**Toy quadcopter with propeller guards**

**Who and why**
- For children from 8 and other beginners, who fly indoors and in calm gardens and bump into things.
- We are a toy moulder with hand assembly. Our presses take parts up to 200 mm square, and we have no gluing or welding stations.
- 100,000 a year. Cost aim: 10 euros ex works, without handset, charger and packing.

**Must work with**
- Our battery pack: one lithium polymer cell, 3.7 V, 450 mAh, 25C, 14 g, at most 42 x 25.5 x 8 mm, with a two-pole 9 A plug.
- Our 2.4 GHz handset, at 30 m or more.

**Size and flight**
- Fits a tray of 330 x 330 x 50 mm, guards on.
- Flying mass up to 120 g.
- Hovers for 0.11 h (6.6 minutes) on a charge, at about 12 W.
- Full thrust at least 1.4 times the weight.
- The pilot can tell front from rear at dusk.

**Knocks and safety**
- An inward push of 5 N on a guard does not bring it onto a blade.
- After a 1 m fall onto a hard floor it flies again; guards and propellers may need replacing.
- A blocked propeller cuts the power within 1 second.
- EN 71-1 and EN IEC 62115.

**Use and repair**
- Battery changed without tools; on/off switch reachable from outside.
- Guards, propellers and motors replaceable at home with a small screwdriver.

**Design reasoning**

Heights are from the floor. "Along the arm" means from the craft's centre.

**What the brief asks of the air and the structure**

1. **Power budget.** A hover of 0.11 h at 3.3 A takes 363 mAh, 81% of the pack, and 3.7 V x 3.3 A is 12.2 W. The nominal mass is 92 g. The pieces as drawn are estimated at about 106 g together, so I size the drives for 106 g.

2. **Knock load.** A propeller that hits furniture loads its shaft sideways. I take 10 N at the hub, about ten times the weight.

**Large, slow rotors**

3. **Propeller size.** At equal thrust the ideal hover power goes as 1/diameter. Propellers of 64 mm would need about twice the power and halve the flight. With my gaps the craft is 2D + 41 mm wide, so 144 mm propellers would just fill the tray. I take 127.5 mm. Rotor axes 107 mm from the centre leave 24 mm between neighbouring tips, and the craft measures 296 mm, with 17 mm of tray to spare on each side.

4. **Motor and gear.** Such a rotor needs about 3 mN m at 4,950 rpm to hover.
   - A 7 x 20 mm coreless brushed motor gives 1.1 mN m at 34,300 rpm, so it cannot drive the rotor directly.
   - Brushless motors could, but each needs a three-phase driver, and the cost aim rules that out.
   - One spur stage of 10 and 54 teeth, module 0.3, gives 1.1 x 5.4 x 0.85 = 5.0 mN m at 6,350 rpm. The motor can hold 3.5 mN m at the rotor for a whole flight.
   - Estimated full lift is 170 g, 1.6 times 106 g.

**Keeping gears in mesh in a thin toy**

5. **One holder for motor and shaft.** The mesh needs a centre distance of 9.6 mm with 0.08 mm backlash. Seats split between two shells would add the seam's play of 0.1 mm, which can take up 2 x 0.1 x tan 20° = 0.07 mm of that backlash. So one ABS holder carries the motor sleeve and both bushes. It is the same on all four arms.

6. **Rotor shaft.** It runs in two oiled bronze bushes, 17.2 mm apart between middles. The 10 N knock acts 14.2 mm above the upper bush's middle: 142 N mm on a 1.46 mm journal is 465 MPa. Normalised C45 would bend, so the shaft is hardened to 48 HRC, a tensile strength of about 1,550 MPa. Gear and propeller adapter have blind bores, so pressing them home sets an end play of 0.2 mm.

**A body that fits the press**

7. **Two shells, separate guards.** Guards moulded onto a shell would make it 296 mm wide, too large for the press, and a broken guard would cost a shell. Without them each shell is 175 mm square. Separate arms on a hub would fit too, but add pieces and screws at every joint. The shells are ABS with 0.9 mm walls, joined at a stepped seam.

8. **Guards.** Each has three spokes, at 0 and ±72° to the arm, and an arc round the outer side. The spokes run about 6.7 mm under the blade tips and turn up to a rim whose top, at 41.3 mm, lies within the height of the blade tips. It stands further out than they do, so a wall strikes it first. Seen from above, 4.6 mm remains between tip and rim. A rib under each spoke makes a T-section, stiffer against upward pushes. Two pegs and one screw hold the guard.

9. **Pods.** A polypropylene cap closes each gear room and serves as a foot. Its two 8 mm screws pass through the shell's ledge into the holder, so they clamp cap, shell and drive together.

**Battery, current and leads**

10. **Battery bay.** The pack lies under the centre in a pocket of 26.2 x 43 x 8.5 mm, beside a channel for its plug. A screwed door would need a tool, so the door has a pin at one end and a bending latch at the other, which should let go at about 6 N.

11. **Blocked rotor.** A 0.7 ohm winding would take 3.7/0.7 = 5.3 A. A shunt in each motor's circuit lets the controller hold 2 A and cut all four after half a second. Four at 2 A plus 0.1 A for the rest is 8.1 A, inside the plug's 9 A and the cell's 11 A.

12. **Board and radio.** One 36 x 44 mm board sits over the bay. Its antenna is a 31 mm wire, a quarter wave at 2.4 GHz. The slide switch reaches out at the tail, in a slot shared by both shells.

13. **Leads.** Motor and light leads run along the arms, pinched in slits 1.3 mm wide, and end in plugs so that a motor can be changed without soldering.

14. **Telling front from rear.** A light strip in each arm shines down through a green lens at the front and a red one at the rear.

**How the pieces are made**

- ABS, moulded: shells, holders, guards. Only the door pin's cross holes need slides in the lower shell's tool.
- Polypropylene, moulded: caps, propellers and door, which must bend without cracking.
- Acetal, moulded: gear and adapter. Nylon, moulded: pinion. Tinted polystyrene, moulded: lenses.
- Wire, cold headed: C45 rotor shaft, then hardened and ground; stainless door pin.
- FR4 boards, etched and soldered.
- Bought: motors, bushes, switch, plugs and sockets, antenna and 26 self-tapping screws.

**Assembly, with hand presses and screwdrivers**

1. Press the bushes into the holder and the gear onto its shaft. Pass the shaft up through the bushes and press on the adapter.
2. Press the pinion onto the motor and push the motor down into its sleeve.
3. Lay lenses and light strips in the lower shell, then the four drives.
4. Screw down the board and plug in the leads.
5. Close the upper shell; drive four screws from below and four from above.
6. Fit caps, guards and propellers.
7. Join the battery plug outside the bay, stow pack and plug, fit the door and push in its pin.

A propeller comes off from above, and then its guard, whose screw lies partly under the hub. For a motor, take off the propellers, remove eight screws and lift the upper shell. The motor then pulls up out of its sleeve; a spare comes with pinion and plug fitted. The arms have no decorative bands: a tie round both shells would have to be cut first, which a screwdriver cannot do.

**Check against the brief**

- Press size, 200 mm: met; shells 175 mm.
- No gluing or welding: met; pieces are screwed, pressed or snapped, and the boards are soldered.
- Pack: size met; 0.5 mm or more spare in each direction. Its plug is drawn as a 9 A BT2.0 on leads of about 30 mm; the buyer has yet to confirm both.
- Tray: met as drawn; 296 x 296 x 44 mm. To be checked with the enclosing guards, which have 6 mm of height left.
- Mass, 120 g: open until the guards enclose the propellers; 92 g nominal, about 106 g summed over the pieces as drawn. To be weighed.
- Hover of 0.11 h at about 12 W: to be tested. 12.2 W by calculation.
- Thrust, 1.4 times the weight: to be tested; 1.6 estimated.
- Radio reach, 30 m: to be tested with the buyer's handset, whose protocol the receiver must first be matched to.
- Front and rear at dusk: green and red lights; to be tested.
- 5 N inward on a guard: to be tested; contact is estimated at 6 N.
- 1 m fall: to be tested.
- Blocked propeller, 1 s: designed for 0.5 s; to be tested.
- EN 71-1 and EN IEC 62115: missed as drawn, because a child can reach a turning blade. The enclosing guards have to be worked out first; then both are to be tested. The tool-free door needs the test house's early opinion.
- Battery without tools, outside switch: met; a fingernail on the latch's tab opens the door, at an estimated 6 N, and the switch's lever ends 1 mm outside the tail's trim.
- Home repair: met as drawn; guards, propellers and motors need only a screwdriver. To be checked with the enclosing guards.
- Cost, 10 euros at 100,000 a year: not costed; bought pieces, moulding and hand assembly have to be priced before release. Brushed motors, one holder for all four arms and few slides serve it.

**Weak spots**

- An upward push of about 2.3 N is estimated to bring a guard onto a blade, and about 5 N upward to bend it for good. A hard crash costs a guard.
- The blade's wide corner passes only about 1.8 mm above the spokes.
- The guards are open above, below and toward the body, and the blades' leading edges stand about 2 mm above the rim. A child's finger or face can reach a turning blade there. Before release the guards must enclose the propellers, keep a child's fingers out and stay off the blades when pushed from below; mass, thrust, hover, tray height and propeller changing must then be worked out again. The model printed after this text still has the open guards.
- If the door hangs on its latch, it clears the floor by only 1 mm.
- The slots let in air, and also dust and water. Garden flights must show whether gears and board bear it; if not, the slots need baffles.

design.py (build123d, millimetres) builds the pieces and their assembly, and ends with product, the parts list, where each made piece names the folder of its shop programs. Its other words: bodies: what moves as one, the first standing still; joins: how the copies of a body hold; joints: a tree, each at 0 in the pose drawn; after: joints that move first; holds_by: the pair that keeps a setting, or hand, or load; lifted: off the floor for this move; stops: copies that meet at the end of a range; couples: gears, screws, belts and cables; cables: drawn only; order: each copy with the way it comes from, and how far; show: about six seconds of the product at work; limbs: a latch, tab or flap that bends as part of its piece; yearly: how many are made in a year; spec: the ratings, loads, sizes and flows of such a product; drives: what moves each axis; balances: it walks, flies, swims or balances. Part 1 of 2:

FILE: design.py
"""Toy quadcopter with four geared rotors and arc guards. The nose is +y."""
import cmath
import math
from bisect import bisect
from functools import cache
from itertools import accumulate

from build123d import *


# ---------------------------------------------------------------- layout
ARM = 107  # centre to rotor shaft
CORNERS = {"front left": 135, "front right": 45, "rear right": -45, "rear left": -135}
BLADE_ANGLES = (20, 30, 76, 108)
WALL, DRAFT, FINE_DRAFT = 0.9, 1, 0.6
POD_AT, POD_R, POD_TOP = 104, 14, 30.5
SEAM, POD_SEAM = 21, 25
WAIST = 21.2  # where two arms meet, along and across an arm
SCREW, CAP_SCREW, GUARD_SCREW, BOARD_SCREW = (1.7, 5), (1.7, 8), (1.4, 5), (1.4, 4)  # self-tapping, diameter and length
PILOT, CLEAR, WELL_D, BOSS_D = 1.35, 1.9, 3.8, 3.5
SMALL_PILOT, SMALL_CLEAR, SMALL_BOSS_D = 1.1, 1.6, 3.2

# ---------------------------------------------------------------- skin: (distance along an arm, size there)
HALF_WIDTH = [(WAIST, WAIST), (24, 18.9), (30, 15.8), (36, 13.7), (48, 11), (60, 9.6), (72, 8.9), (82, 8.6), (88, 9.2), (94, 11.5), (99, 13.3), (POD_AT, POD_R)]
CROWN = [(0, 37.5), (20, 36.2), (42, 32.8), (60, 30.3), (78, 29.3), (98, POD_TOP), (POD_AT, POD_TOP)]
KEEL = [(0, 12.5), (30, 13.5), (56, 15.5), (POD_AT, 15.5)]
SEAM_LINE = [(0, SEAM), (80, SEAM), (100, POD_SEAM), (POD_AT, POD_SEAM)]  # it rises toward the pods
FULLNESS = {1: [(0, 2.1), (45, 2.1), (78, 2.4), (POD_AT, 3.6)], -1: [(0, 2.6), (POD_AT, 2.6)]}  # 2 is an ellipse
FAN_END, SKIN_LEAN = 75, 0.02
STATIONS = [WAIST, 22.5, 24, 26, 28.5, 31.5, 35, 39, 44, 50, 56, 62, 68, 73, 77, 80, 83, 86, 89, 92, 95, 98, 100, 102, POD_AT]
LIP_T, LIP_H, LIP_PLAY = 0.5, 0.8, 0.1  # stepped seam

# ---------------------------------------------------------------- upper shell
PANEL_EDGE = [(13, 12.5), (26, 8.5), (39, 6), (46.5, 2), (44, -4), (33, -7), (22, -11.5), (14, -17), (8.5, -21), (2.5, -19.5), (-4, -16)]  # half of it, along one diagonal
PANEL_LIFT, PANEL_BEVEL = [(0, 1.1), (25, 0.95), (55, 0.35), (POD_AT, 0.35)], 2.4
SLOT_FIRST, SLOT_PITCH, SLOT_COUNT, SLOT_SLANT = 58, 3.2, 6, 12
SLOT_W, SLOT_LENGTHS, SLOT_OFFSETS = 1.7, (4.6, 3.7), (6, 5.5)  # of the first and the last slot
POD_VENTS, POD_VENT_D = [(87.5, 6.2), (91.5, 7.5), (96, 9.5)], 1.6
NOSE_AT, NOSE_D, NOSE_H = 115.5, 8.4, 3.5
TOP_SCREW_AT, TOP_SCREW_Z, SHAFT_HOLE_D = 89.5, 28.5, 5.6
BOSS_Z = 21.5  # where the shells' bosses meet
ARM_SCREW_AT = 43
UPPER_RIBS, RIB_T = (52, 81), 0.7
HOLD_DOWNS, HOLD_DOWN_D = (63, 76), 1.8  # posts on the light strip
KEEPER_AT, KEEPER_L, KEEPER_GAP = 100, 5, 0.1  # rib across the outboard edge of the motor's rear cap, away from its leads
PIP_D, PIP_H, POD_PIP_AT, BLADE_PIP_AT = 1, 0.35, 95, 9  # pips mark the clockwise propellers and their pods

# ---------------------------------------------------------------- lower shell and pod cap
RING_R, RING_Z, CAP_CORNER, CAP_WALL = 13.3, 14.5, 5, 0.7
CAP_STEP_Z, CAP_STEP, CAP_SEAM = 9, 0.2, 0.3  # the line round the cap, and the chamfer of its seam
TRIM_STATIONS, TRIM_PROUD, TRIM_H = (21.6, 23.5, 26, 29, 32), 0.9, 2  # raised strips under the seam, at the nose and at the tail
LEDGE_Z = 18.5  # seat of the motor holder
CAP_SCREW_R, CAP_SCREW_ANGLE, CAP_WELL_DRAFT, CAP_SCREW_Z = 10, 128, 1.5, 14.4  # about the pod's centre
CAP_SOCKET_H, CAP_SOCKET_PLAY = 1.3, 0.15  # two sockets under the ledge take the cap's posts and clock it
TAIL_PEG_D, TAIL_PEG_H = 1.5, 2
LANE, SLIT_W, SLIT_Z, COMB_TOP = 4.6, 1.3, 18.8, 21.2  # each slit pinches a pair of leads
COMBS = [(36, LANE), (50, LANE), (68, 5.8)]  # slit ribs: along and across the arm
LOW_VENTS, LOW_VENT_OFFSET = (38.8, 41.6, 44.4, 47.2), 7
LENS_AT, LENS_L, LENS_W, LENS_SEAT, LENS_DEPTH, LENS_WALL = 68, 24, 6.4, 17.6, 3.4, 0.8
STRIP_L, STRIP_W, STRIP_T, STRIP_PEG, STRIP_PEG_D = 30, 5.2, 0.6, 13.2, 1.4
STRIP_LEADS = [(-9.5, -1), (-9.5, 1)]
BELLY_W, BELLY_R, BELLY_FLOOR, BELLY_EDGE = 49, 13, 3.5, 6
BAY_W, BAY_L, BAY_R, BELLY_Z, ROOF_Z = 34, 54, 0.3, 1.5, 11  # the cell's pocket, and beside it a channel for its leads and plug
CELL, POCKET, CELL_Y = (25.5, 42, 8), (26.2, 43), 0.9  # protected 802540 lithium polymer pack at its largest, with board and tape
CELL_X = (POCKET[0] - BAY_W) / 2 + 0.1
CHANNEL_X, CHANNEL_Z = (CELL_X + POCKET[0] / 2 + WALL + BAY_W / 2) / 2, 4  # its middle, and the tip of its wall
CELL_STOPS, STOP_LEAD = [(-12, -1, 2.5), (7.2, -1, 2.5), (-14, 1, 5.8), (5, 1, 9.2)], 1.2  # ribs with a lead-in: x, which end, and the height of the tip
ROOF_GAP, KERB_Z = 25, 5.5  # the bay's middle is open to the board and to the belly
ROOF_WINDOW, ROOF_WINDOW_AT = (15, 8, 2), (-4.5, 21)
DOOR_T, DOOR_PLAY, DOOR_OPEN, DOOR_SWELL = 1, 0.25, 97, (0.45, 26)  # it thickens toward its hinge, by so much over such a length
HINGE_Y, KNUCKLE_R, PIN_D, PIN_L, PIN_PLAY, PIN_HEAD = BAY_L / 2 - 2.1, 1.85, 1.5, BAY_W + 2 * WALL, 0.2, (2.6, 0.6)
LATCH_W, LATCH_T, LATCH_Y, LATCH_Z, LATCH_R, LATCH_SWING = 11, 1.3, -23.1, 9.5, 2.2, 11  # lets go at 6 N
CATCH_H, CATCH_OUT, CATCH_PLAY, BARB = 1.2, 1.1, 0.5, 0.8  # the barbs dip as the latch bends, and the play lets them spring over the catches
TAB_W, TAB_OUT, TAB_T, SCOOP_W, SCOOP_Z = 4.4, 2.6, 1.2, 5.2, 6  # the tab lies flush with the belly and points aft through a notch for the nail
HINGE_Z, STRIP_Z = BELLY_Z + KNUCKLE_R, LENS_SEAT + LENS_WALL
PIN_SEAT = Pos(BAY_W / 2 + WALL + 0.05, HINGE_Y, HINGE_Z) * Rot(0, 90, 0)

# ---------------------------------------------------------------- drive
MODULE, PINION_TEETH, GEAR_TEETH, SHIFT, BACKLASH = 0.3, 10, 54, 0.3, 0.08
CENTRES = MODULE * (PINION_TEETH + GEAR_TEETH) / 2
GEAR_Z, GEAR_FACE, GEAR_RIM_R, GEAR_HUB_D, GEAR_HUB_H, GEAR_FLOOR = 3.4, 2, 6.5, 3.6, 5.2, 1
GEAR_HOLES, GEAR_HOLE_D, GEAR_HOLE_R = 5, 3, 4.2
PINION_FACE, PINION_FLOOR = 4, 0.7
MOTOR_D, MOTOR_L, MOTOR_Z, MOTOR_SHAFT_D, MOTOR_SHAFT_L = 7, 20, 6.8, 1, 4.2  # 720 coreless motor
SHAFT_D, SHAFT_L, END_PLAY, GRIP, PIN_GRIP = 1.5, 31, 0.2, 0.05, 0.02
JOURNAL_D, JOURNAL_FROM, JOURNAL_TO, TIP_D = 1.46, GEAR_HUB_H - GEAR_FLOOR, 28, 1.3  # along the shaft; the journal runs on 4.4 into the adapter
BUSH_D, BUSH_L, BUSH_PROUD, BUSH_GRIP = 3, 2, 0.2, 0.04
MOTOR_TUBE_TOP, SHAFT_TUBE_D, SHAFT_TUBE_BORE, FLANGE_T, EAR_TOP = 22, 4.8, 2.2, 1, 23
MOTOR_GRIP, MOTOR_SEAT, MOTOR_RELIEF, GRIP_RIBS, GRIP_RIB_W = 0.06, 2.5, 0.22, 3, 0.6  # the seat and three ribs without draft grip the can over the sleeve's 15 mm
FORK_W, FORK_TOP = 12.4, 21.8  # slit wings on the holder's tail keep the leads off the post and its screw
ADAPTER_Z, ADAPTER_D, ADAPTER_ROUND, ADAPTER_L, ADAPTER_AF = 28, 4.6, 6.2, 13.2, 3.5
SHAFT_Z, PINION_Z = GEAR_Z + GEAR_FLOOR, MOTOR_Z - MOTOR_SHAFT_L - PINION_FLOOR  # gear, adapter and pinion have blind bores, and are pressed until the shaft bottoms
LOW_BUSH_Z = GEAR_Z + GEAR_HUB_H + END_PLAY

# ---------------------------------------------------------------- propeller, from the top of its adapter
PROP_Z, PROP_R = ADAPTER_Z + ADAPTER_L, 64
HUB_D, HUB_FROM, HUB_TO, COLLAR_D, COLLAR_TO, STEM_D, STEM_FROM, HUB_FLOOR = 8.6, -2.4, 2, 5.8, 2.8, 6, -6.7, 1
BLADE_PLAN = [(2, -3.6), (15, -4.5), (PROP_R - 0.3, -5.1), (PROP_R - 0.3, 5.8), (15, 13.4), (4.5, 3.4), (2, 3.4)]  # the straight edge leads
BLADE_TIP_R = 3
# along the radius: height, pitch angle, thickness, and camber as 1 / radius
BLADE_HEIGHT, BLADE_PITCH = [(0, 0), (16, 0.4), (66, 1.2)], [(0, 0), (8, 15), (16, 19), (36, 16.5), (66, 11.5)]
BLADE_THICKNESS, BLADE_CAMBER, BLADE_STEP = [(0, 2), (16, 1.2), (36, 0.95), (66, 0.85)], [(0, 0), (16, 0.014), (66, 0.022)], 5.5
BLADE_EDGE = 0.8  # land of the leading and trailing edge

# ---------------------------------------------------------------- guard, from the rotor axis at its seat
# The spokes run level, 7 mm under the blades' tips, and turn up beyond them to a rim at the tips' height.
GUARD_Z, GUARD_R, GUARD_SPREAD, GUARD_CORNER = POD_TOP + 0.2, 72.5, 72, 5.4
RIM_W, RIM_T, RIM_Z, SPOKE_W, SPOKE_T, SPOKE_Z = 4.1, 1.85, 9.7, 3, 1.8, 2.4
ROOT_R, ROOT_W, ROOT_T, ROOT_LEG, DIMPLE = 5.8, 4.2, 4.4, 7, (1.1, 0.35)
# oval sections: width, thickness and the height of the middle
SPOKE_ROOT = [(6.4, 3.2, 3.8, SPOKE_Z), (9.5, 3.2, 3.8, SPOKE_Z), (19, SPOKE_W, SPOKE_T, SPOKE_Z)]  # by radius
UPTURN = [(62, SPOKE_W, SPOKE_T, SPOKE_Z), (64.5, 3.4, 2.8, 3.2), (66.5, 5.6, 4.2, 6.2), (68.3, 11, 1.75, RIM_Z), (70.4, 16, 1.5, RIM_Z)]  # the middle spoke's end, by radius
KNEE_FROM, KNEE = 60, [(0, SPOKE_W, SPOKE_T, SPOKE_Z), (5, 3.2, 2.5, 2.9), (13, RIM_W, 2.5, 6.6), (28, RIM_W, RIM_T, RIM_Z)]  # from a side spoke round the corner into the rim, by length
SPINE_W, SPINE = 1.15, [(6.4, 0.1), (8, 0.1), (12, -1.5), (28, -1.7), (58, -0.3), (63.5, 1.9)]  # a rib under each spoke: radius and height of its edge
GUARD_PEG_X, GUARD_PEG_D, GUARD_PEG_L, GUARD_SCREW_X, GUARD_SEAT = -5.5, 1.8, 3, 4.8, 1.7

# ---------------------------------------------------------------- control board
BOARD_W, BOARD_FRONT, BOARD_REAR, BOARD_T, BOARD_Z, BOARD_R = 36, 18, -26, 0.8, 16.7, 3
BOARD_SCREWS, BOARD_PEGS = [(-10.5, 15), (10.5, -15.5)], [(10.5, 15), (-10.5, -15.5)]  # four posts; the pegs on two locate the board
MOTOR_SOCKETS = [(-14.6, 8), (14.6, 8), (14.6, -8.5), (-14.6, -8.5)]  # in the order of CORNERS
LIGHT_SOCKETS = [(-15.3, 14.2), (15.3, 14.2), (15.3, -14.7), (-15.3, -14.7)]
PIGTAIL = [(CHANNEL_X, -23.5), (CHANNEL_X, -20.9)]  # where the battery socket's leads are soldered in, plus first
BATTERY_SOCKET = (CHANNEL_X, 3.4, 7.1)  # stowed in the channel; its leads let it hang 15 mm clear of the bay
ANTENNA, ANTENNA_RISE, ANTENNA_RUN, ANTENNA_BEND = (0, 16.2), 13, 20, 5  # 31 mm over the board, a quarter wave
BATTERY_PLUG = dict(length=5.8, width=3.6, height=9, floor=4.5, tail=0, mated=16, pitch=2, pin=1, hole=1.1)  # BT2.0, two poles, both halves on leads
MOTOR_PLUG = dict(length=5.9, width=4.5, height=6, floor=1.5, tail=2.5, mated=8, pitch=2, pin=0.5, hole=0.75)  # JST PH, two poles
LIGHT_PLUG = dict(length=4.2, width=3.2, height=4.2, floor=1.5, tail=2.5, mated=5.7, pitch=1.25, pin=0.3, hole=0.5)  # 1.25 mm wafer, two poles
SWITCH, SWITCH_PITCH, SWITCH_LUGS, LEVER, LEVER_L, LEVER_TRAVEL = (8.6, 4.4, 4.7), 2, 8.2, 2, 6, 2
SWITCH_HOLES, LEAD_HOLE = (0.9, 1.5), 0.7  # for pins, lugs and wires
ARM_WIRE, ANTENNA_WIRE, BATTERY_WIRE, MOTOR_COLOURS = 0.7, 0.6, 1.6, (("red", "blue"), ("white", "black"))  # the battery's is 22 AWG silicone
SWITCH_Y, BOARD_TOP = BOARD_REAR + SWITCH[1] / 2, BOARD_Z + BOARD_T
LEVER_Z, LEVER_PLAY = BOARD_TOP + SWITCH[2] / 2, 0.4

UP = (Align.CENTER, Align.CENTER, Align.MIN)
DOWN = (Align.CENTER, Align.CENTER, Align.MAX)
ARMS = [Rot(0, 0, angle) for angle in CORNERS.values()]
CAP_SCREWS = [(CAP_SCREW_R * math.cos(math.radians(CAP_SCREW_ANGLE)), s * CAP_SCREW_R * math.sin(math.radians(CAP_SCREW_ANGLE))) for s in (1, -1)]
SHELL_SCREWS = [(arm * Pos(ARM_SCREW_AT, 0)).position for arm in ARMS]
GUARD_PEGS = [(GUARD_PEG_X, ROOT_R), (GUARD_PEG_X, -ROOT_R)]


# ---------------------------------------------------------------- the skin
def along(table, s, first_slope=0.0):
    """A table's size at s, on a smooth curve that doesn't overshoot its rows."""
    rates = [(q[1] - p[1]) / (q[0] - p[0]) for p, q in zip(table, table[1:])]
    slopes = [first_slope, *(2 * p * q / (p + q) if p * q > 0 else 0 for p, q in zip(rates, rates[1:])), 0]
    k = min(max(bisect([row[0] for row in table], s) - 1, 0), len(rates) - 1)
    step = table[k + 1][0] - table[k][0]
    t = min((s - table[k][0]) / step, 1)
    return (1 - t) ** 2 * ((1 + 2 * t) * table[k][1] + t * step * slopes[k]) + t * t * ((3 - 2 * t) * table[k + 1][1] + (t - 1) * step * slopes[k + 1])


def rim(a, inset=0.0):
    """The plan outline at station a, moved in by inset, as x + iy."""
    half = lambda s: along(HALF_WIDTH, s, -1)
    slope = -1 if a == WAIST else 0 if a == POD_AT else (half(a + 0.01) - half(a - 0.01)) / 0.02
    return complex(a, half(a)) + inset * complex(slope, -1) / math.hypot(1, slope)


def skin_point(a, share, side, inset=0.0, raised=False):
    """The skin above (side 1) or below (-1) the seam, from the ridge (share 0) to the seam (1). The sections fan out from the body's centre and are square to the arm further out."""
    edge, n, seam = rim(a, inset + raised), along(FULLNESS[side], a), along(SEAM_LINE, abs(rim(a)))
    ridge = edge.real - rim(WAIST, inset + raised).real * max((FAN_END - a) / (FAN_END - WAIST), 0) ** 3
    spot = ridge + (edge - ridge) * share
    rise = max(1 - (spot.real * spot.imag / (edge.real * edge.imag)) ** n, 0) ** (1 / n) * (share < 1)
    height = along(CROWN if side > 0 else KEEL, abs(spot)) - side * inset + raised * along(PANEL_LIFT, abs(spot))
    spot = ridge + (edge - ridge) * share * (1 - SKIN_LEAN * rise)
    return Vector(spot.real, spot.imag, seam + (height - seam) * rise)


def section(a, side, inset, steps, raised):
    """Half an arm's section. steps: (inset, height over the seam) of the corners that close it."""
    fine = [skin_point(a, math.sin(k * math.pi / 240), side, inset, raised) for k in range(121)]
    seam = fine[-1].Z
    run = [0, *accumulate((q - p).length for p, q in zip(fine, fine[1:]))]
    spots = [(bisect(run, s := run[-1] * k / 12) - 1, s) for k in range(1, 12)]
    points = [fine[0], *(fine[i] + (fine[i + 1] - fine[i]) * ((s - run[i]) / (run[i + 1] - run[i])) for i, s in spots), fine[-1]]
    ways = [(q - p).normalized() * (run[-1] / 12) for p, q in (fine[:2], fine[-2:])]
    corners = [Vector(rim(a, i).real, rim(a, i).imag, seam + h) for i, h in steps]
    if steps and side > 0:  # the rebate takes the place of the section's last stretch
        points[-1] = Vector(points[-1].X, points[-1].Y, corners[0].Z)
    corners = [points[-1], *corners]
    corners += [Vector(points[0].X, 0, corners[-1].Z), points[0]]
    return Wire([Edge.make_spline(points, ways, parameters=list(range(13)), scale=False), *(Edge.make_line(p, q) for p, q in zip(corners, corners[1:]))])


@cache
def hull(side, inset=0.0, steps=(), raised=False):
    """The four-armed body on one side of the seam: half an arm is lofted and mirrored, its pod revolved, and both patterned."""
    sections = [section(a, side, inset, steps, raised) for a in STATIONS]
    flank = [f for f in Solid.make_loft(sections).faces() if f.geom_type != GeomType.PLANE and abs(f.center().Y) > 0.01 and f.bounding_box().size.X > ARM / 2]
    pod = Solid.revolve(Face(sections[-1]), -180, Axis((POD_AT, 0, 0), (0, 0, 1)))
    arm = [*flank, *(f.mirror(Plane.XZ) for f in flank), *(f for f in pod.faces() if f.bounding_box().size.X > 1)]
    return Solid(Shell([f.rotate(Axis.Z, angle) for angle in CORNERS.values() for f in arm])).fix()


def past_seam(lift, side):
    """All that lies above (side 1) or below (-1) the seam's surface, lifted a little."""
    (start, _), (end, _), reach = *SEAM_LINE[1:3], 2 * ARM
    with BuildPart(mode=Mode.PRIVATE) as space:
        with BuildSketch(Plane.XZ):
            with BuildLine():
                Polyline((end, POD_SEAM + lift), (reach, POD_SEAM + lift), (reach, side * ARM), (0, side * ARM), (0, SEAM + lift), (start, SEAM + lift))
                Bezier((start, SEAM + lift), ((2 * start + end) / 3, SEAM + lift), ((start + 2 * end) / 3, POD_SEAM + lift), (end, POD_SEAM + lift))
            make_face()
        revolve(axis=Axis.Z)
    return space.part.solid().rotate(Axis.Z, 10)


def skin_height(x, y):
    """The height of the upper skin over a point, given along and across an arm."""
    x, y = max(abs(x), abs(y)), min(abs(x), abs(y))
    a, share = max(x, WAIST), 0.5
    for _ in range(40):
        point = skin_point(a, share, 1)
        a, share = max(a + (x - point.X) / 2, WAIST), min(max(share + (y - point.Y) / rim(a).imag / 2, 0), 1)
    return point.Z


def panel(inset=0.0):
    """The low raised panel along one diagonal of the dome, with a soft bevel all round."""
    edge = [*PANEL_EDGE, *((-x, -y) for x, y in PANEL_EDGE)]
    inward = [complex(q[0] - p[0], q[1] - p[1]) * -1j for p, q in zip(edge[-1:] + edge, edge[1:] + edge[:1])]
    crest = [(x + PANEL_BEVEL * way.real / abs(way), y + PANEL_BEVEL * way.imag / abs(way)) for (x, y), way in zip(edge, inward)]
    rings = [[(x, y, SEAM + 5) for x, y in edge], [(x, y, skin_height(x, y) - inset - 0.3) for x, y in edge],
             [(x, y, skin_height(x, y) - inset + 1.4) for x, y in crest], [(x, y, CROWN[0][1] + 4) for x, y in crest]]
    wires = [Wire(Edge.make_spline([Vector(p) for p in ring], periodic=True, parameters=list(range(len(ring) + 1)))) for ring in rings]
    return (hull(1, inset, (), True) & Solid.make_loft(wires, ruled=True).rotate(Axis.Z, CORNERS["front right"])).solid()


# ---------------------------------------------------------------- moulded features
def post(d, tip, root, at=(0, 0), draft=DRAFT):
    """A drafted boss or core pin, d across at its tip, which widens toward its root."""
    x, y = tuple(at)[:2]
    way = Plane((x, y, tip), z_dir=(0, 0, math.copysign(1, root - tip)))
    if not draft:
        return Solid.make_cylinder(d / 2, abs(root - tip), way)
    return Solid.make_cone(d / 2, d / 2 + abs(root - tip) * math.tan(math.radians(draft)), abs(root - tip), way)


def bore(d, mouth, floor, at=(0, 0), lead=0.0):
    """A straight hole from its mouth to its floor, with a lead-in; with a negative lead, a peg with a chamfered tip."""
    x, y = tuple(at)[:2]
    way = math.copysign(1, floor - mouth)
    mouth_points = [(0, mouth), (d / 2 + lead, mouth), (d / 2, mouth + way * abs(lead))] if lead else [(0, mouth), (d / 2, mouth)]
    outline = Wire.make_polygon([(r, 0, z) for r, z in [*mouth_points, (d / 2, floor), (0, floor)]])
    return Solid.revolve(Face(outline), 360, Axis.Z).moved(Pos(x, y))


def pad(length, width, corner, tip, root, at=(0, 0), turn=0, draft=DRAFT):
    """A drafted rib, pocket or slot, length x width at its tip, which widens toward its root."""
    grow = abs(root - tip) * math.tan(math.radians(draft))
    with BuildPart(mode=Mode.PRIVATE) as feature:
        with BuildSketch(Plane((0, 0, root), x_dir=(1, 0, 0), z_dir=(0, 0, math.copysign(1, tip - root)))):
            if corner >= width / 2:
                SlotOverall(length + 2 * grow, width + 2 * grow)
            elif corner:
                RectangleRounded(length + 2 * grow, width + 2 * grow, corner + grow)
            else:
                Rectangle(length + 2 * grow, width + 2 * grow)
        extrude(amount=abs(root - tip), taper=draft)
    return feature.part.solid().moved(Pos(*at) * Rot(0, 0, turn))


def on_each_arm(*features):
    return [feature.moved(arm) for arm in ARMS for feature in features]


def pip(x, z):
    return post(PIP_D, z + PIP_H, z - PIP_H, (x, 0), 15)


def slits(a, lane, floor):
    """Two slits in a rib across an arm, which narrow toward their floor."""
    return [pad(3, SLIT_W, 0, floor, POD_SEAM, (a, s * lane), 0, 2) for s in (1, -1)]


def nose(side):
    """The bumper at a pod's tip."""
    with BuildPart(mode=Mode.PRIVATE) as bump:
        add(post(NOSE_D, POD_SEAM + side * NOSE_H, POD_SEAM, (NOSE_AT, 0), 3))
        fillet(bump.edges().group_by(Axis.Z)[-1 if side > 0 else 0], NOSE_H - 1)
    return bump.part.solid()


# ---------------------------------------------------------------- shells
def arm_slots():
    slots = []
    for k in range(SLOT_COUNT):
        length, offset = (first + (last - first) * k / (SLOT_COUNT - 1) for first, last in (SLOT_LENGTHS, SLOT_OFFSETS))
        slots += [pad(length, SLOT_W, SLOT_W, SEAM + 1.5, POD_TOP + 2, (SLOT_FIRST + k * SLOT_PITCH, s * offset), s * (90 - SLOT_SLANT), 0) for s in (1, -1)]
    return slots


def lever_slot(side, more=0.0):
    """The switch lever's way through the upper (side 1) or lower (-1) shell."""
    return pad(LEVER + LEVER_TRAVEL + 2 * (LEVER_PLAY + more), 8, 0, LEVER_Z + side * (LEVER / 2 + LEVER_PLAY + more), LEVER_Z - side * 4, (0, BOARD_REAR - 3))


def make_upper_shell():
    top, boss_end = CROWN[0][1] + 2, TOP_SCREW_Z - WALL
    guard_feet, guard_screw = [(ARM + x, y) for x, y in GUARD_PEGS], (ARM + GUARD_SCREW_X, 0)
    with BuildPart(mode=Mode.PRIVATE) as room:
        add(hull(1, WALL, ((LIP_T - LIP_PLAY, LIP_H + 0.2), (LIP_T - LIP_PLAY, -2))))
        add(panel(WALL))
        # bosses, ribs and what holds the lights and motors down
        add([post(BOSS_D, BOSS_Z, top, at, FINE_DRAFT) for at in SHELL_SCREWS], mode=Mode.SUBTRACT)
        add(on_each_arm(post(WELL_D + 2 * WALL, boss_end, top, (TOP_SCREW_AT, 0)),
                        *(post(BOSS_D, boss_end - 0.4, top, at) for at in guard_feet), post(SMALL_BOSS_D, boss_end - 0.4, top, guard_screw),
                        pad(RIB_T, KEEPER_L, 0, MOTOR_Z + MOTOR_L + KEEPER_GAP, top, (KEEPER_AT, 0), 0, FINE_DRAFT),
                        *(post(HOLD_DOWN_D, STRIP_Z + STRIP_T, top, (a, 0), FINE_DRAFT) for a in HOLD_DOWNS),
                        *(pad(RIB_T, 2 * POD_R, 0, along(CROWN, a) - 3.5, top, (a, 0), 0, FINE_DRAFT) for a in UPPER_RIBS)), mode=Mode.SUBTRACT)
    with BuildPart() as shell:
        add(hull(1))
        add(panel())
        add(on_each_arm(nose(1), *(post(BOSS_D, GUARD_Z, POD_TOP - 2, at, 3) for at in guard_feet), pad(ROOT_W, SMALL_BOSS_D, SMALL_BOSS_D, GUARD_Z, POD_TOP - 2, (ARM + ROOT_R - 0.3, 0), 0, 3),
                        *(post(HOLD_DOWN_D - 0.2, STRIP_Z + STRIP_T, SEAM + 1, (a, 0), FINE_DRAFT) for a in HOLD_DOWNS)))
        add([pip(POD_PIP_AT, skin_height(POD_PIP_AT, 0)).moved(arm) for arm in ARMS[::2]])
        add(room.part, mode=Mode.SUBTRACT)
        add(on_each_arm(*arm_slots(),
                        *(bore(POD_VENT_D, top, POD_SEAM, (a, s * b)) for a, b in POD_VENTS for s in (1, -1)),
                        post(SHAFT_HOLE_D, boss_end + 1, top, (ARM, 0)),
                        post(WELL_D, TOP_SCREW_Z, top, (TOP_SCREW_AT, 0)) + bore(CLEAR, top, SEAM, (TOP_SCREW_AT, 0)),
                        *(bore(GUARD_PEG_D + 0.05, GUARD_Z, SEAM, at, 0.3) for at in guard_feet),
                        bore(SMALL_PILOT, GUARD_Z, SEAM, guard_screw, 0.3)), mode=Mode.SUBTRACT)
        add([bore(PILOT, BOSS_Z, along(CROWN, ARM_SCREW_AT) - WALL - 0.2, at, 0.3) for at in SHELL_SCREWS] + [lever_slot(1)], mode=Mode.SUBTRACT)
    return shell.part


def belly(inset=0.0):
    """The rounded tub under the body's middle."""
    with BuildPart(mode=Mode.PRIVATE) as tub:
        add(pad(BELLY_W - 2 * inset, BELLY_W - 2 * inset, BELLY_R - inset, BELLY_FLOOR + inset, BOARD_TOP + inset))
        fillet(tub.edges().group_by(Axis.Z)[0], BELLY_EDGE - inset)
    return tub.part.solid()


def waist_trim():
    """The two raised strips at the nose's waist, and the two at the tail's."""
    outer, inner = ([(rim(a, inset).real, rim(a, inset).imag) for a in TRIM_STATIONS] for inset in (-TRIM_PROUD, WALL - 0.2))
    with BuildPart(mode=Mode.PRIVATE) as trim:
        with BuildSketch(Plane.XY.offset(SEAM - TRIM_H)):
            with BuildLine():
                Spline(*outer)
                Line(outer[-1], inner[-1])
                Spline(*inner[::-1])
                Line(inner[0], outer[0])
            make_face()
        extrude(amount=TRIM_H - 0.05, dir=(0, 0, 1))
    right = trim.part.solid()
    return [strip.moved(arm) for strip, arms in ((right, ARMS[1::2]), (right.mirror(Plane.XZ), ARMS[::2])) for arm in arms]


def cell_stop(x, end, tip):
    """A rib at one end of the cell's pocket."""
    with BuildPart(mode=Mode.PRIVATE) as stop:
        add(pad(RIB_T, 10, 0, tip, ROOF_Z + WALL, (x, CELL_Y + end * (POCKET[1] / 2 + 5.1)), 0, FINE_DRAFT))
        chamfer(stop.edges().group_by(Axis.Z)[0].filter_by(Axis.X), min(STOP_LEAD, (ROOF_Z - tip) / 4))
    return stop.part.solid()


def roof_gap(more=0.0):
    return pad(BAY_W + 2 * WALL + 1, ROOF_GAP + more, 0, KERB_Z - more, BOARD_Z - 2, draft=3)


def catches(tip, root, more=0.0):
    """The door's two catches on the bay's rear wall, to both sides of the notch."""
    inner, outer = SCOOP_W / 2 + 0.4, LATCH_W / 2 + 0.2
    return [pad(outer - inner + more, 2 * CATCH_OUT + more, 0, tip, root, (s * (inner + outer) / 2, -BAY_L / 2), 0, 0) for s in (1, -1)]


def cap_web(width, tip, root, x, y):
    """It joins a cap screw's boss to the pod's wall."""
    return pad(3, width, 0, tip, root, (x * 1.2, y * 1.2), math.degrees(math.atan2(y, x)), FINE_DRAFT)


def make_lower_shell():
    low, ring_d, roof_top = KEEL[0][1] - 3, 2 * RING_R, ROOF_Z + WALL
    pod, rear, cap_posts = (POD_AT, 0), -BAY_L / 2, [(POD_AT + x, y) for x, y in CAP_SCREWS]
    with BuildPart(mode=Mode.PRIVATE) as room:
        add(hull(-1, WALL, ((WALL, 2),)))
        add(belly(WALL) - pad(BAY_W + 2 * WALL - 0.2, 2 * BAY_L, 0, roof_top, 0, draft=FINE_DRAFT) + pad(BAY_W, BAY_L, BAY_R, roof_top, LEDGE_Z + 0.5, draft=FINE_DRAFT))
        add(on_each_arm(post(ring_d - 2 * WALL, LEDGE_Z - 0.5, POD_SEAM - 2, pod)))
        # seats for the drives and lenses, slit ribs for the leads, screw wells and board posts
        combs = [pad(RIB_T, 3 * POD_R, 0, COMB_TOP, low, (a, 0), 0, FINE_DRAFT) - slits(a, lane, SLIT_Z)
                 - pad(3, 2 * (lane - WALL) - SLIT_W, 0, LENS_SEAT - 0.1, POD_SEAM, (a, 0)) for a, lane in COMBS]
        add(on_each_arm(post(ring_d - 0.3, LEDGE_Z, low, pod) + post(BOSS_D, LEDGE_Z, low, (TOP_SCREW_AT, 0)) + post(TAIL_PEG_D, LEDGE_Z + TAIL_PEG_H, LEDGE_Z, (TOP_SCREW_AT, 0)),
                        pad(LENS_L + 2 * WALL, LENS_W + 2 * WALL, LENS_W, LENS_SEAT, low, (LENS_AT, 0)), *combs), mode=Mode.SUBTRACT)
        add([*(post(WELL_D + 2 * WALL, BOSS_Z, low, at) for at in SHELL_SCREWS), *(post(SMALL_BOSS_D, BOARD_Z, ROOF_Z, at) for at in BOARD_SCREWS),
             *(post(SMALL_BOSS_D - 0.8, BOARD_Z, ROOF_Z, at) + bore(SMALL_CLEAR - 0.1, BOARD_TOP + 0.8, BOARD_Z, at, -0.3) for at in BOARD_PEGS)], mode=Mode.SUBTRACT)
    with BuildPart(mode=Mode.PRIVATE) as bay:  # battery bay with end stops, the channel's wall and the door's catches
        add(pad(BAY_W - 0.2, BAY_L - 0.2, BAY_R, ROOF_Z, BELLY_Z - 1, draft=FINE_DRAFT))
        add([cell_stop(*stop) for stop in CELL_STOPS], mode=Mode.SUBTRACT)
        add([pad(RIB_T, end - ROOF_GAP / 2 - 0.5, 0, CHANNEL_Z, roof_top, (CELL_X + (POCKET[0] + WALL) / 2, s * (end + ROOF_GAP / 2 + 0.5) / 2), 0, FINE_DRAFT)
             for s, end in ((1, CELL[1] / 2), (-1, BAY_L / 2 + 1))], mode=Mode.SUBTRACT)
        add(catches(BELLY_Z + CATCH_H, 0), mode=Mode.SUBTRACT)
        add(pad(SCOOP_W, 4, 0, SCOOP_Z, 0, (0, rear)))
    with BuildPart() as shell:
        add(hull(-1, 0, ((LIP_T, 0), (LIP_T, 3))))
        add([belly() + pad(BAY_W + 2 * WALL, BAY_L + 2 * WALL, BAY_R + WALL, BELLY_Z, LEDGE_Z - 0.5, draft=FINE_DRAFT), *on_each_arm(post(ring_d, RING_Z, POD_SEAM - 2.5, pod), nose(-1)), *waist_trim()])
        add([room.part, bay.part], mode=Mode.SUBTRACT)
        add(past_seam(LIP_H, 1), mode=Mode.SUBTRACT)
        gear_way = post(ring_d - 2 * WALL - 0.1, LEDGE_Z - WALL, RING_Z - 1, pod) + post(ring_d - 2 * (LIP_T - LIP_PLAY), RING_Z + LIP_H + 0.1, RING_Z - 1, pod)
        socket_z = LEDGE_Z - WALL - CAP_SOCKET_H
        gear_way -= [post(BOSS_D + 2 * WALL, socket_z, LEDGE_Z, at) + cap_web(BOSS_D, socket_z, LEDGE_Z, *place).moved(Pos(pod)) - bore(BOSS_D + CAP_SOCKET_PLAY, socket_z, LEDGE_Z, at, 0.4)
                     for at, place in zip(cap_posts, CAP_SCREWS)]
        gear_way += [bore(MODULE * GEAR_TEETH + 1.4, RING_Z, SEAM, (ARM, 0)), bore(MOTOR_D + 3, RING_Z, SEAM, (ARM - CENTRES, 0)), *(bore(CLEAR, RING_Z, SEAM - 1, at) for at in cap_posts)]
        add(on_each_arm(gear_way, pad(LENS_L, LENS_W, LENS_W, low, SEAM, (LENS_AT, 0), 0, 0),
                        *(pad(3.6, 1.4, 1.4, low, SEAM - 1.5, (a, s * LOW_VENT_OFFSET), s * (90 - SLOT_SLANT), 0) for a in LOW_VENTS for s in (1, -1))), mode=Mode.SUBTRACT)
        add([*(post(WELL_D, BOSS_Z - 1, low, at) + bore(CLEAR, low, POD_SEAM, at) for at in SHELL_SCREWS),
             *(bore(SMALL_PILOT, BOARD_Z, roof_top + 0.2, at, 0.3) for at in BOARD_SCREWS)], mode=Mode.SUBTRACT)
        with Locations((0, rear + 0.1, ROOF_Z - 0.2)):  # over the latch and its catches
            Box(LATCH_W + 1.4, LATCH_Y + LATCH_R + 0.6 - rear, WALL + 1, align=(Align.CENTER, Align.MIN, Align.MIN), mode=Mode.SUBTRACT)
        pigtail_end = PIGTAIL[0][1] - BATTERY_WIRE / 2  # a slit grips the socket's leads under the board
        add([lever_slot(-1), roof_gap(), pad(*ROOF_WINDOW, ROOF_Z - 0.2, roof_top + 1, ROOF_WINDOW_AT, draft=0),
             pad(-pigtail_end, BATTERY_WIRE - 0.05, BATTERY_WIRE, ROOF_Z - 0.2, roof_top + 1, (CHANNEL_X, pigtail_end / 2), 90, 0)], mode=Mode.SUBTRACT)
        add(bore(PIN_D - PIN_GRIP, 0, -PIN_L - 1, lead=0.25).moved(PIN_SEAT), mode=Mode.SUBTRACT)
    return shell.part


def cap_radius(z):
    return RING_R - (RING_Z - z) * math.tan(math.radians(DRAFT)) - CAP_STEP * (z < CAP_STEP_Z)


def cap_inside(inset, top):
    """What lies inside the cap's skin, moved in by inset."""
    with BuildPart(mode=Mode.PRIVATE) as inside:
        add(post(2 * (cap_radius(0) - inset), inset, top))
        fillet(inside.edges().group_by(Axis.Z)[0], CAP_CORNER - inset)
    return inside.part.solid()


def make_pod_cap():
    post_top, lip_top = LEDGE_Z - WALL, RING_Z + LIP_H
    with BuildPart() as cap:
        with BuildSketch(Plane.XZ) as wall:
            Polygon((0, 0), (cap_radius(0), 0), (cap_radius(CAP_STEP_Z) - CAP_STEP, CAP_STEP_Z), (cap_radius(CAP_STEP_Z), CAP_STEP_Z), (RING_R, RING_Z - CAP_SEAM), (RING_R - CAP_SEAM, RING_Z),
                    (RING_R - LIP_T, RING_Z), (RING_R - LIP_T, lip_top), (RING_R - WALL, lip_top), (cap_radius(0) - CAP_WALL, CAP_WALL), (0, CAP_WALL), align=None)
            fillet(wall.vertices().group_by(Axis.Y)[0].sort_by(Axis.X)[-1], CAP_CORNER)
            fillet(wall.vertices().filter_by_position(Axis.Y, CAP_WALL - 0.01, CAP_WALL + 0.01).sort_by(Axis.X)[-1], CAP_CORNER - CAP_WALL)
        revolve(axis=Axis.Z)
        for x, y in CAP_SCREWS:  # screw wells, which widen toward their mouths; their posts enter the shell's sockets
            web = cap_web(WELL_D, lip_top - 0.1, 0, x, y)
            add((post(WELL_D + 2 * CAP_WALL, lip_top - 0.05, 0, (x, y), CAP_WELL_DRAFT) + web + post(BOSS_D - 0.05, post_top, RING_Z, (x, y))) & cap_inside(CAP_WALL / 2, post_top + 1))
            add(post(WELL_D, CAP_SCREW_Z, -1, (x, y), CAP_WELL_DRAFT) + bore(CLEAR, CAP_SCREW_Z, post_top, (x, y), 0.15), mode=Mode.SUBTRACT)
    return cap.part


def make_battery_door():
    half, rear, leg, inner = BAY_W / 2 - DOOR_PLAY, -BAY_L / 2 + DOOR_PLAY, LATCH_Y - LATCH_R, LATCH_R - LATCH_T
    ledge, barb_tip, tab_end = BELLY_Z + CATCH_H + CATCH_PLAY, -BAY_L / 2 + CATCH_OUT - BARB, -BAY_L / 2 - WALL - TAB_OUT
    with BuildPart() as door:
        with BuildSketch(Plane.XY.offset(BELLY_Z)):
            with Locations((0, rear)):
                RectangleRounded(2 * half, HINGE_Y + 0.8 - rear, BAY_R, align=(Align.CENTER, Align.MIN))
                Rectangle(LATCH_W + 2, 2 * (LATCH_Y + LATCH_R - LATCH_T / 2 - rear), mode=Mode.SUBTRACT)
        extrude(amount=DOOR_T)
        with BuildSketch(Plane.YZ):  # the swell outside and a gusset inside bear a push against the open stop
            root, top = HINGE_Y - KNUCKLE_R, BELLY_Z + DOOR_T
            Polygon((root - DOOR_SWELL[1], BELLY_Z), (root - 1.2, BELLY_Z - DOOR_SWELL[0]), (root - 0.3, BELLY_Z), (root + 0.3, BELLY_Z), (root + 0.3, top + 0.8), (root - 0.8, top), align=None)
        extrude(amount=half, both=True)
        with Locations((0, HINGE_Y, HINGE_Z)):  # the knuckle keeps the pin off the cell and its leads
            Cylinder(KNUCKLE_R - 0.05, 2 * half, rotation=(0, 90, 0))
            Box(2 * half, KNUCKLE_R - 0.05, KNUCKLE_R - 0.5, align=(Align.CENTER, Align.MAX, Align.MAX))
            Cylinder((PIN_D + PIN_PLAY) / 2, 2 * half, rotation=(0, 90, 0), mode=Mode.SUBTRACT)
        with BuildSketch(Plane.YZ):  # U-shaped latch; the inner leg stops the outer one just past its swing
            with BuildLine():
                Polyline((LATCH_Y + LATCH_R, LATCH_Z), (LATCH_Y + LATCH_R + 0.1, BELLY_Z), (LATCH_Y + inner + 0.1, BELLY_Z), (LATCH_Y + inner, LATCH_Z))
                ThreePointArc((LATCH_Y + inner, LATCH_Z), (LATCH_Y, LATCH_Z + inner), (LATCH_Y - inner, LATCH_Z))
                Polyline((LATCH_Y - inner, LATCH_Z), (LATCH_Y - inner - 0.3, BELLY_Z), (leg - 0.3, BELLY_Z), (leg - 0.3, ledge), (leg, LATCH_Z))
                ThreePointArc((leg, LATCH_Z), (LATCH_Y, LATCH_Z + LATCH_R), (LATCH_Y + LATCH_R, LATCH_Z))
            make_face()
        extrude(amount=LATCH_W / 2, both=True)
        with BuildSketch(Plane.YZ.offset(LATCH_W / 2), Plane.YZ.offset(-SCOOP_W / 2 - 0.3)):  # a barb to each side of the tab
            Polygon((barb_tip, ledge), (leg, ledge), (leg, ledge + 3.2), (barb_tip, ledge + 0.4), align=None)
        extrude(amount=(SCOOP_W - LATCH_W) / 2 + 0.3)
        with BuildSketch(Plane.YZ):  # the tab, with a lip to draw the door open by
            Polygon((tab_end + 0.6, BELLY_Z), (leg, BELLY_Z), (leg, BELLY_Z + TAB_T), (tab_end + 1.1, BELLY_Z + TAB_T), (tab_end + 0.9, BELLY_Z + TAB_T + 0.6),
                    (tab_end + 0.05, BELLY_Z + TAB_T + 0.6), (tab_end, BELLY_Z + DOOR_T), align=None)
        extrude(amount=TAB_W / 2, both=True)
    return door.part


def make_door_pin():  # knurled under its head
    with BuildPart() as pin:
        with BuildSketch(Plane.XZ) as half:
            r, head_r, head_h = PIN_D / 2, PIN_HEAD[0] / 2, PIN_HEAD[1]
            Polygon((0, -PIN_L), (r - 0.2, -PIN_L), (r, 0.3 - PIN_L), (r, 0), (head_r, 0), (head_r, head_h), (0, head_h), align=None)
            fillet([v for v in half.vertices() if v.X > 0.1 and v.Y > -0.1], 0.2)
        revolve(axis=Axis.Z)
    return pin.part


def make_lens():
    with BuildPart(mode=Mode.PRIVATE) as hollow:
        add(pad(LENS_L - 0.3 - 2 * LENS_WALL, LENS_W - 0.3 - 2 * LENS_WALL, LENS_W, LENS_WALL - LENS_DEPTH, LENS_WALL + 1))
        fillet(hollow.edges().group_by(Axis.Z)[0], 2.2 - LENS_WALL)
    with BuildPart() as lens:
        add(pad(LENS_L - 0.3, LENS_W - 0.3, LENS_W, -LENS_DEPTH, 0))
        fillet(lens.edges().group_by(Axis.Z)[0], 2.2)
        with BuildSketch():
            SlotOverall(STRIP_L, LENS_W + 2 * WALL)
        extrude(amount=LENS_WALL)
        with GridLocations(2 * STRIP_PEG, 0, 2, 1):
            add(post(STRIP_PEG_D - 0.1, LENS_WALL + STRIP_T + 0.6, LENS_WALL, draft=2))
        add(hollow.part, mode=Mode.SUBTRACT)
    return lens.part

# ---------------------------------------------------------------- drive
def make_motor_holder():  # on the rotor axis
    motor, tail, pod_x = (-CENTRES, 0), (TOP_SCREW_AT - ARM, 0), POD_AT - ARM
    low, high, tail_top, ring_r = LOW_BUSH_Z + BUSH_PROUD, ADAPTER_Z - BUSH_PROUD, TOP_SCREW_Z - WALL, RING_R - WALL - 0.1
    sleeve_d = MOTOR_D + 2 * WALL + 0.45
    with BuildPart() as holder:
        with BuildSketch(Plane.XY.offset(LEDGE_Z)):  # flange: a ring that pilots in the pod, and its spokes
            with Locations((pod_x, 0)):
                Circle(ring_r)
                Circle(ring_r - 1.2, mode=Mode.SUBTRACT)
            with PolarLocations(0, 2, -60, 240):
                Rectangle(9.8, 1.6, align=(Align.MIN, Align.CENTER))
            with Locations((CAP_SCREWS[0][0] + pod_x, 0)):
                Rectangle(2, 2 * CAP_SCREWS[0][1])
        extrude(amount=FLANGE_T)
        add([post(sleeve_d, LEDGE_Z, MOTOR_Z - WALL, motor, -FINE_DRAFT), post(sleeve_d + 0.15, MOTOR_TUBE_TOP, LEDGE_Z, motor),
             *(post(SHAFT_TUBE_D + 0.3, LEDGE_Z, end, draft=-DRAFT) for end in (low, high))])
        add([post(BOSS_D, tail_top, LEDGE_Z, tail, FINE_DRAFT), *(post(BOSS_D, EAR_TOP, LEDGE_Z, (pod_x + x, y)) for x, y in CAP_SCREWS)])
        add(pad(WALL, FORK_W, 0, FORK_TOP, LEDGE_Z, tail) - slits(tail[0], LANE, LEDGE_Z + FLANGE_T))
        for length, x, end in ((CENTRES, -CENTRES / 2, low + 1), (CENTRES, -CENTRES / 2, MOTOR_TUBE_TOP - 0.5), (-tail[0] - CENTRES, (tail[0] - CENTRES) / 2, MOTOR_TUBE_TOP - 0.5)):
            add(pad(length, WALL, 0, end, LEDGE_Z, (x, 0)))
        ribs = [pad(2, GRIP_RIB_W, 0, MOTOR_TUBE_TOP + 1, MOTOR_Z - 1, (MOTOR_D / 2, 0), 0, FINE_DRAFT).moved(Pos(motor) * place) for place in PolarLocations(0, GRIP_RIBS)]
        relief = post(MOTOR_D + MOTOR_RELIEF, MOTOR_Z + MOTOR_SEAT, MOTOR_TUBE_TOP, motor, FINE_DRAFT) - ribs
        add([bore(MOTOR_D - MOTOR_GRIP, MOTOR_TUBE_TOP, MOTOR_Z, motor, 0.35) + relief + bore(MOTOR_D - 2.4, MOTOR_Z + 1, 0, motor),
             bore(BUSH_D - BUSH_GRIP, low, LOW_BUSH_Z + BUSH_L, lead=0.3) + bore(BUSH_D - BUSH_GRIP, high, ADAPTER_Z - BUSH_L, lead=0.3) + post(SHAFT_TUBE_BORE, LEDGE_Z, low, draft=FINE_DRAFT) + post(SHAFT_TUBE_BORE, LEDGE_Z, high, draft=FINE_DRAFT),
             post(PILOT - 0.12, LEDGE_Z + TAIL_PEG_H, tail_top, tail, FINE_DRAFT) + bore(PILOT + 0.05, tail_top, tail_top - 0.4, tail, 0.3) + bore(TAIL_PEG_D + 0.15, LEDGE_Z, LEDGE_Z + TAIL_PEG_H + 0.5, tail, 0.3),
             *(post(PILOT - 0.07, EAR_TOP, LEDGE_Z, (pod_x + x, y)) + bore(PILOT, LEDGE_Z, LEDGE_Z + 0.4, (pod_x + x, y), 0.3) for x, y in CAP_SCREWS)], mode=Mode.SUBTRACT)
    return holder.part


def teeth_outline(teeth, shift):
    """A spur gear with 20 degree involute flanks; a tooth lies on +x."""
    pressure, pitch_r = math.radians(20), MODULE * teeth / 2
    base_r, tip_r, root_r = pitch_r * math.cos(pressure), pitch_r + MODULE * (0.95 + shift), pitch_r - MODULE * (1.25 - shift)
    involute = lambda r: math.tan(angle := math.acos(min(base_r / r, 1))) - angle
    half = lambda r: (MODULE * (math.pi / 2 + 2 * shift * math.tan(pressure)) - BACKLASH / 2) / (2 * pitch_r) + involute(pitch_r) - involute(r)
    spot = lambda r, angle: (r * math.cos(angle), r * math.sin(angle))
    radii, step = (max(root_r, base_r), (max(root_r, base_r) + tip_r) / 2, tip_r), 2 * math.pi / teeth
    edges = []
    for k in range(teeth):
        rising, falling = ([spot(r, k * step + s * half(r)) for r in radii] for s in (-1, 1))
        gap = [spot(root_r, k * step + half(root_r)), spot(root_r, (k + 1) * step - half(root_r))]
        edges += [Edge.make_three_point_arc(*rising), Edge.make_line(rising[-1], falling[-1]), Edge.make_three_point_arc(*falling), Edge.make_line(*gap)]
        if root_r < base_r:
            edges += [Edge.make_line(falling[0], gap[0]), Edge.make_line(spot(root_r, k * step - half(root_r)), rising[0])]
    return Face(Wire(edges))


def make_main_gear():
    with BuildPart() as gear:
        extrude(teeth_outline(GEAR_TEETH, -SHIFT), GEAR_FACE, dir=(0, 0, 1))
        for web, face in (((GEAR_FACE + WALL) / 2, GEAR_FACE), ((GEAR_FACE - WALL) / 2, 0)):
            add(post(2 * GEAR_RIM_R, web, face, draft=3) - post(GEAR_HUB_D + 0.2, face, web, draft=3), mode=Mode.SUBTRACT)
        fillet(gear.edges().filter_by(GeomType.CIRCLE).filter_by_position(Axis.Z, 0.1, GEAR_FACE - 0.1), 0.3)
        add(post(GEAR_HUB_D, GEAR_HUB_H, GEAR_FACE))
        with PolarLocations(GEAR_HOLE_R, GEAR_HOLES):
            Hole(GEAR_HOLE_D / 2)
        add(bore(SHAFT_D - GRIP, GEAR_HUB_H, GEAR_FLOOR, lead=0.3), mode=Mode.SUBTRACT)
    return gear.part


def make_pinion():
    with BuildPart() as pinion:
        extrude(teeth_outline(PINION_TEETH, SHIFT), PINION_FACE, dir=(0, 0, 1))
        add(bore(MOTOR_SHAFT_D - PIN_GRIP, PINION_FACE, PINION_FLOOR, lead=0.15), mode=Mode.SUBTRACT)
    return pinion.part


def shaft_profile(journal_d, length):
    """The gear's seat, the journal, and a tip that passes the bushes with its knurl."""
    seat, journal, tip, point = SHAFT_D / 2, journal_d / 2, TIP_D / 2, 0.2
    step = [(seat, JOURNAL_FROM), (journal, JOURNAL_FROM)] if journal < seat else []
    return [(0, 0), (seat - point, 0), (seat, point), *step, (journal, JOURNAL_TO), (tip, JOURNAL_TO + point), (tip, SHAFT_L - point), (tip - point, length), (0, length)]


def make_rotor_shaft(journal_d=JOURNAL_D, length=SHAFT_L):  # hardened, and knurled at both ends
    with BuildPart() as shaft:
        with BuildSketch(Plane.XZ):
            Polygon(*shaft_profile(journal_d, length), align=None)
        revolve(axis=Axis.Z)
    return shaft.part


def make_bush():
    with BuildPart() as bush:
        Cylinder(BUSH_D / 2, BUSH_L, align=UP)
        chamfer(bush.edges().filter_by(GeomType.CIRCLE), 0.15)
        Hole(SHAFT_D / 2)
    return bush.part


def make_propeller_adapter():
    step = SHAFT_Z + JOURNAL_TO - ADAPTER_Z + 0.4
    with BuildPart() as adapter:
        add(post(ADAPTER_D, 0, ADAPTER_ROUND, draft=FINE_DRAFT))
        with BuildSketch(Plane.XY.offset(ADAPTER_ROUND)):
            RegularPolygon(ADAPTER_AF / 2 + 0.04, 6, major_radius=False)
        extrude(amount=ADAPTER_L - ADAPTER_ROUND, taper=FINE_DRAFT)
        chamfer(adapter.edges().group_by(Axis.Z)[-1], 0.3)
        add([bore(JOURNAL_D - PIN_GRIP, 0, step, lead=0.3) + bore(TIP_D - GRIP, step, SHAFT_Z + SHAFT_L - ADAPTER_Z, lead=0.09),
             bore(PILOT, ADAPTER_L, ADAPTER_L - SCREW[1] + HUB_FLOOR - 0.6, lead=0.2)], mode=Mode.SUBTRACT)
    return adapter.part


def make_motor_can():  # front face at z = 0, brush cap on top
    with BuildPart() as can:
        Cylinder(MOTOR_D / 2, MOTOR_L, align=UP)
        chamfer(can.edges().filter_by(GeomType.CIRCLE), 0.3)
        add([bore(MOTOR_SHAFT_D + 0.06, 0, 2), bore(MOTOR_D - 0.9, 2, MOTOR_L - 3)], mode=Mode.SUBTRACT)
    return can.part


def make_motor_rotor():  # shaft and cup winding
    with BuildPart() as rotor:
        with Locations((0, 0, -MOTOR_SHAFT_L)):
            Cylinder(MOTOR_SHAFT_D / 2, MOTOR_SHAFT_L + MOTOR_L - 3.1, align=UP)
        add(bore(MOTOR_D - 1.3, 2.1, MOTOR_L - 3.5) - bore(MOTOR_D - 2.1, 2.1, MOTOR_L - 4.5))
    return rotor.part


# ---------------------------------------------------------------- propellers and guard
def blade_height(r, y):
    """The blade's middle surface at radius r, y behind the radius."""
    return along(BLADE_HEIGHT, r) - y * math.tan(math.radians(along(BLADE_PITCH, r, 2.5))) - along(BLADE_CAMBER, r) * y * (y - 4) / 2


def blade_section(r):
    lead, trail, thickness = -5.6, 16 - 8 * r / PROP_R, along(BLADE_THICKNESS, r)
    spots = [(lead + k * (trail - lead) / 3, t) for k, t in enumerate((BLADE_EDGE, thickness, (3 * thickness + BLADE_EDGE) / 4, BLADE_EDGE))]
    upper, lower = ([Vector(r, y, blade_height(r, y) + s * t / 2) for y, t in spots] for s in (1, -1))
    curve = lambda points: Edge.make_spline(points, parameters=[0, 1, 2, 3])
    return Wire([curve(upper), Edge.make_line(upper[-1], lower[-1]), curve(lower[::-1]), Edge.make_line(lower[0], upper[0])])


@cache
def plain_propeller():
    """Two blades that turn clockwise, on their hub."""
    with BuildPart(mode=Mode.PRIVATE) as blade:
        with BuildSketch() as plan:
            Polygon(*BLADE_PLAN, align=None)
            fillet(plan.vertices().group_by(Axis.X)[-1], BLADE_TIP_R)
            fillet(plan.vertices().sort_by(Axis.Y)[-1], 1.5)
        extrude(amount=12, both=True)
        add(Solid.make_loft([blade_section(k * BLADE_STEP) for k in range(int(PROP_R / BLADE_STEP) + 2)]), mode=Mode.INTERSECT)
    with BuildPart() as propeller:
        with BuildSketch(Plane.XZ) as hub:
            Polygon((CLEAR / 2, 0), (0, 0), (0, STEM_FROM), (STEM_D / 2, STEM_FROM), (STEM_D / 2 + 0.1, HUB_FROM - 1), (HUB_D / 2 - 0.05, HUB_FROM), (HUB_D / 2, 0), (HUB_D / 2 - 0.05, HUB_TO),
                    (COLLAR_D / 2 + 0.05, HUB_TO), (COLLAR_D / 2, COLLAR_TO), (WELL_D / 2, COLLAR_TO), (WELL_D / 2 - 0.05, HUB_FLOOR), (CLEAR / 2, HUB_FLOOR), align=None)
            fillet(hub.vertices().filter_by_position(Axis.Y, HUB_TO - 0.01, HUB_TO + 0.01).sort_by(Axis.X)[-1], 0.7)
            fillet(hub.vertices().group_by(Axis.Y)[-1], 0.35)
        revolve(axis=Axis.Z)
        with PolarLocations(0, 2):
            add(blade.part - bore(COLLAR_D, -5, 5))
        with BuildSketch(Plane.XY.offset(STEM_FROM)):  # socket for the adapter's hexagon
            RegularPolygon(ADAPTER_AF / 2 + 0.08, 6, major_radius=False)
        extrude(amount=-STEM_FROM, taper=FINE_DRAFT, mode=Mode.SUBTRACT)
    return propeller.part


def make_propeller_cw():
    with BuildPart() as propeller:
        add(plain_propeller())
        with PolarLocations(0, 2):
            add(pip(BLADE_PIP_AT, blade_height(BLADE_PIP_AT, 0) + along(BLADE_THICKNESS, BLADE_PIP_AT) / 2))
    return propeller.part


def make_propeller_ccw():
    with BuildPart() as propeller:
        add(plain_propeller().mirror(Plane.XZ))
    return propeller.part


def upright(at, way, z):
    """The plane across a rod that runs through at along way, both as x + iy."""
    return Plane((at.real, at.imag, z), x_dir=(-way.imag, way.real, 0), z_dir=(way.real, way.imag, 0))


def oval(at, way, width, thickness, z):
    squeeze = Matrix([[width / 2, 0, 0, 0], [0, thickness / 2, 0, 0], [0, 0, 1, 0]])
    return Wire(Edge.make_circle(1).transform_geometry(squeeze)).moved(upright(at, way, z).location)


def knee_point(s):
    """Place and direction, s along the middle line of a side spoke's end, the corner and the rim."""
    rim_r, side = GUARD_R - RIM_W / 2, cmath.rect(1, math.radians(GUARD_SPREAD))
    straight = math.sqrt(rim_r * (rim_r - 2 * GUARD_CORNER))
    centre, corner = side * complex(straight, -GUARD_CORNER), GUARD_CORNER * (math.pi / 2 + math.atan2(GUARD_CORNER, straight))
    s += KNEE_FROM - straight
    if s < 0:
        return side * (straight + s), side
    if s < corner:
        way = side * cmath.rect(1, -s / GUARD_CORNER)
        return centre + 1j * way * GUARD_CORNER, way
    out = cmath.rect(1, cmath.phase(centre) - (s - corner) / rim_r)
    return rim_r * out, -1j * out


def eased(table, count):
    """A table of sections in count even steps."""
    places = [table[0][0] + (table[-1][0] - table[0][0]) * k / count for k in range(count + 1)]
    return [(s, *(along([(row[0], row[i]) for row in table], s) for i in (1, 2, 3))) for s in places]


def guard_rods(outline):
    """Side spoke, corner, rim, corner, side spoke, and the middle spoke in two lengths, lofted through the sections that outline gives."""
    spoke = lambda way, end: Solid.make_loft([outline(way * r, way, *size) for r, *size in (*SPOKE_ROOT, (end, SPOKE_W, SPOKE_T, SPOKE_Z))], ruled=True)
    knee = [outline(*knee_point(s), *size) for s, *size in eased(KNEE, 18)]
    side = [spoke(knee_point(0)[1], KNEE_FROM), Solid.make_loft(knee)]
    arc = Solid.revolve(Face(knee[-1]), -2 * math.degrees(cmath.phase(knee_point(KNEE[-1][0])[0])), Axis.Z)
    upturn = Solid.make_loft([outline(r + 0j, 1 + 0j, *size) for r, *size in eased(UPTURN, 12)])
    return [*side, arc, *(rod.mirror(Plane.XZ) for rod in side[::-1]), upturn, spoke(1 + 0j, UPTURN[0][0])]


def spine():
    """A drafted rib with a round edge, which makes a spoke's section a T."""
    def outline(r, z):
        foot = SPINE_W / 2 - 0.05
        top, low = [Vector(r, s * SPINE_W / 2, SPOKE_Z + 0.3) for s in (1, -1)], [Vector(r, s * foot, z + foot) for s in (1, -1)]
        return Wire([Edge.make_line(*top), Edge.make_line(top[1], low[1]), Edge.make_three_point_arc(low[1], (r, 0, z), low[0]), Edge.make_line(low[0], top[0])])

    return Solid.make_loft([outline(*row) for row in SPINE], ruled=True)
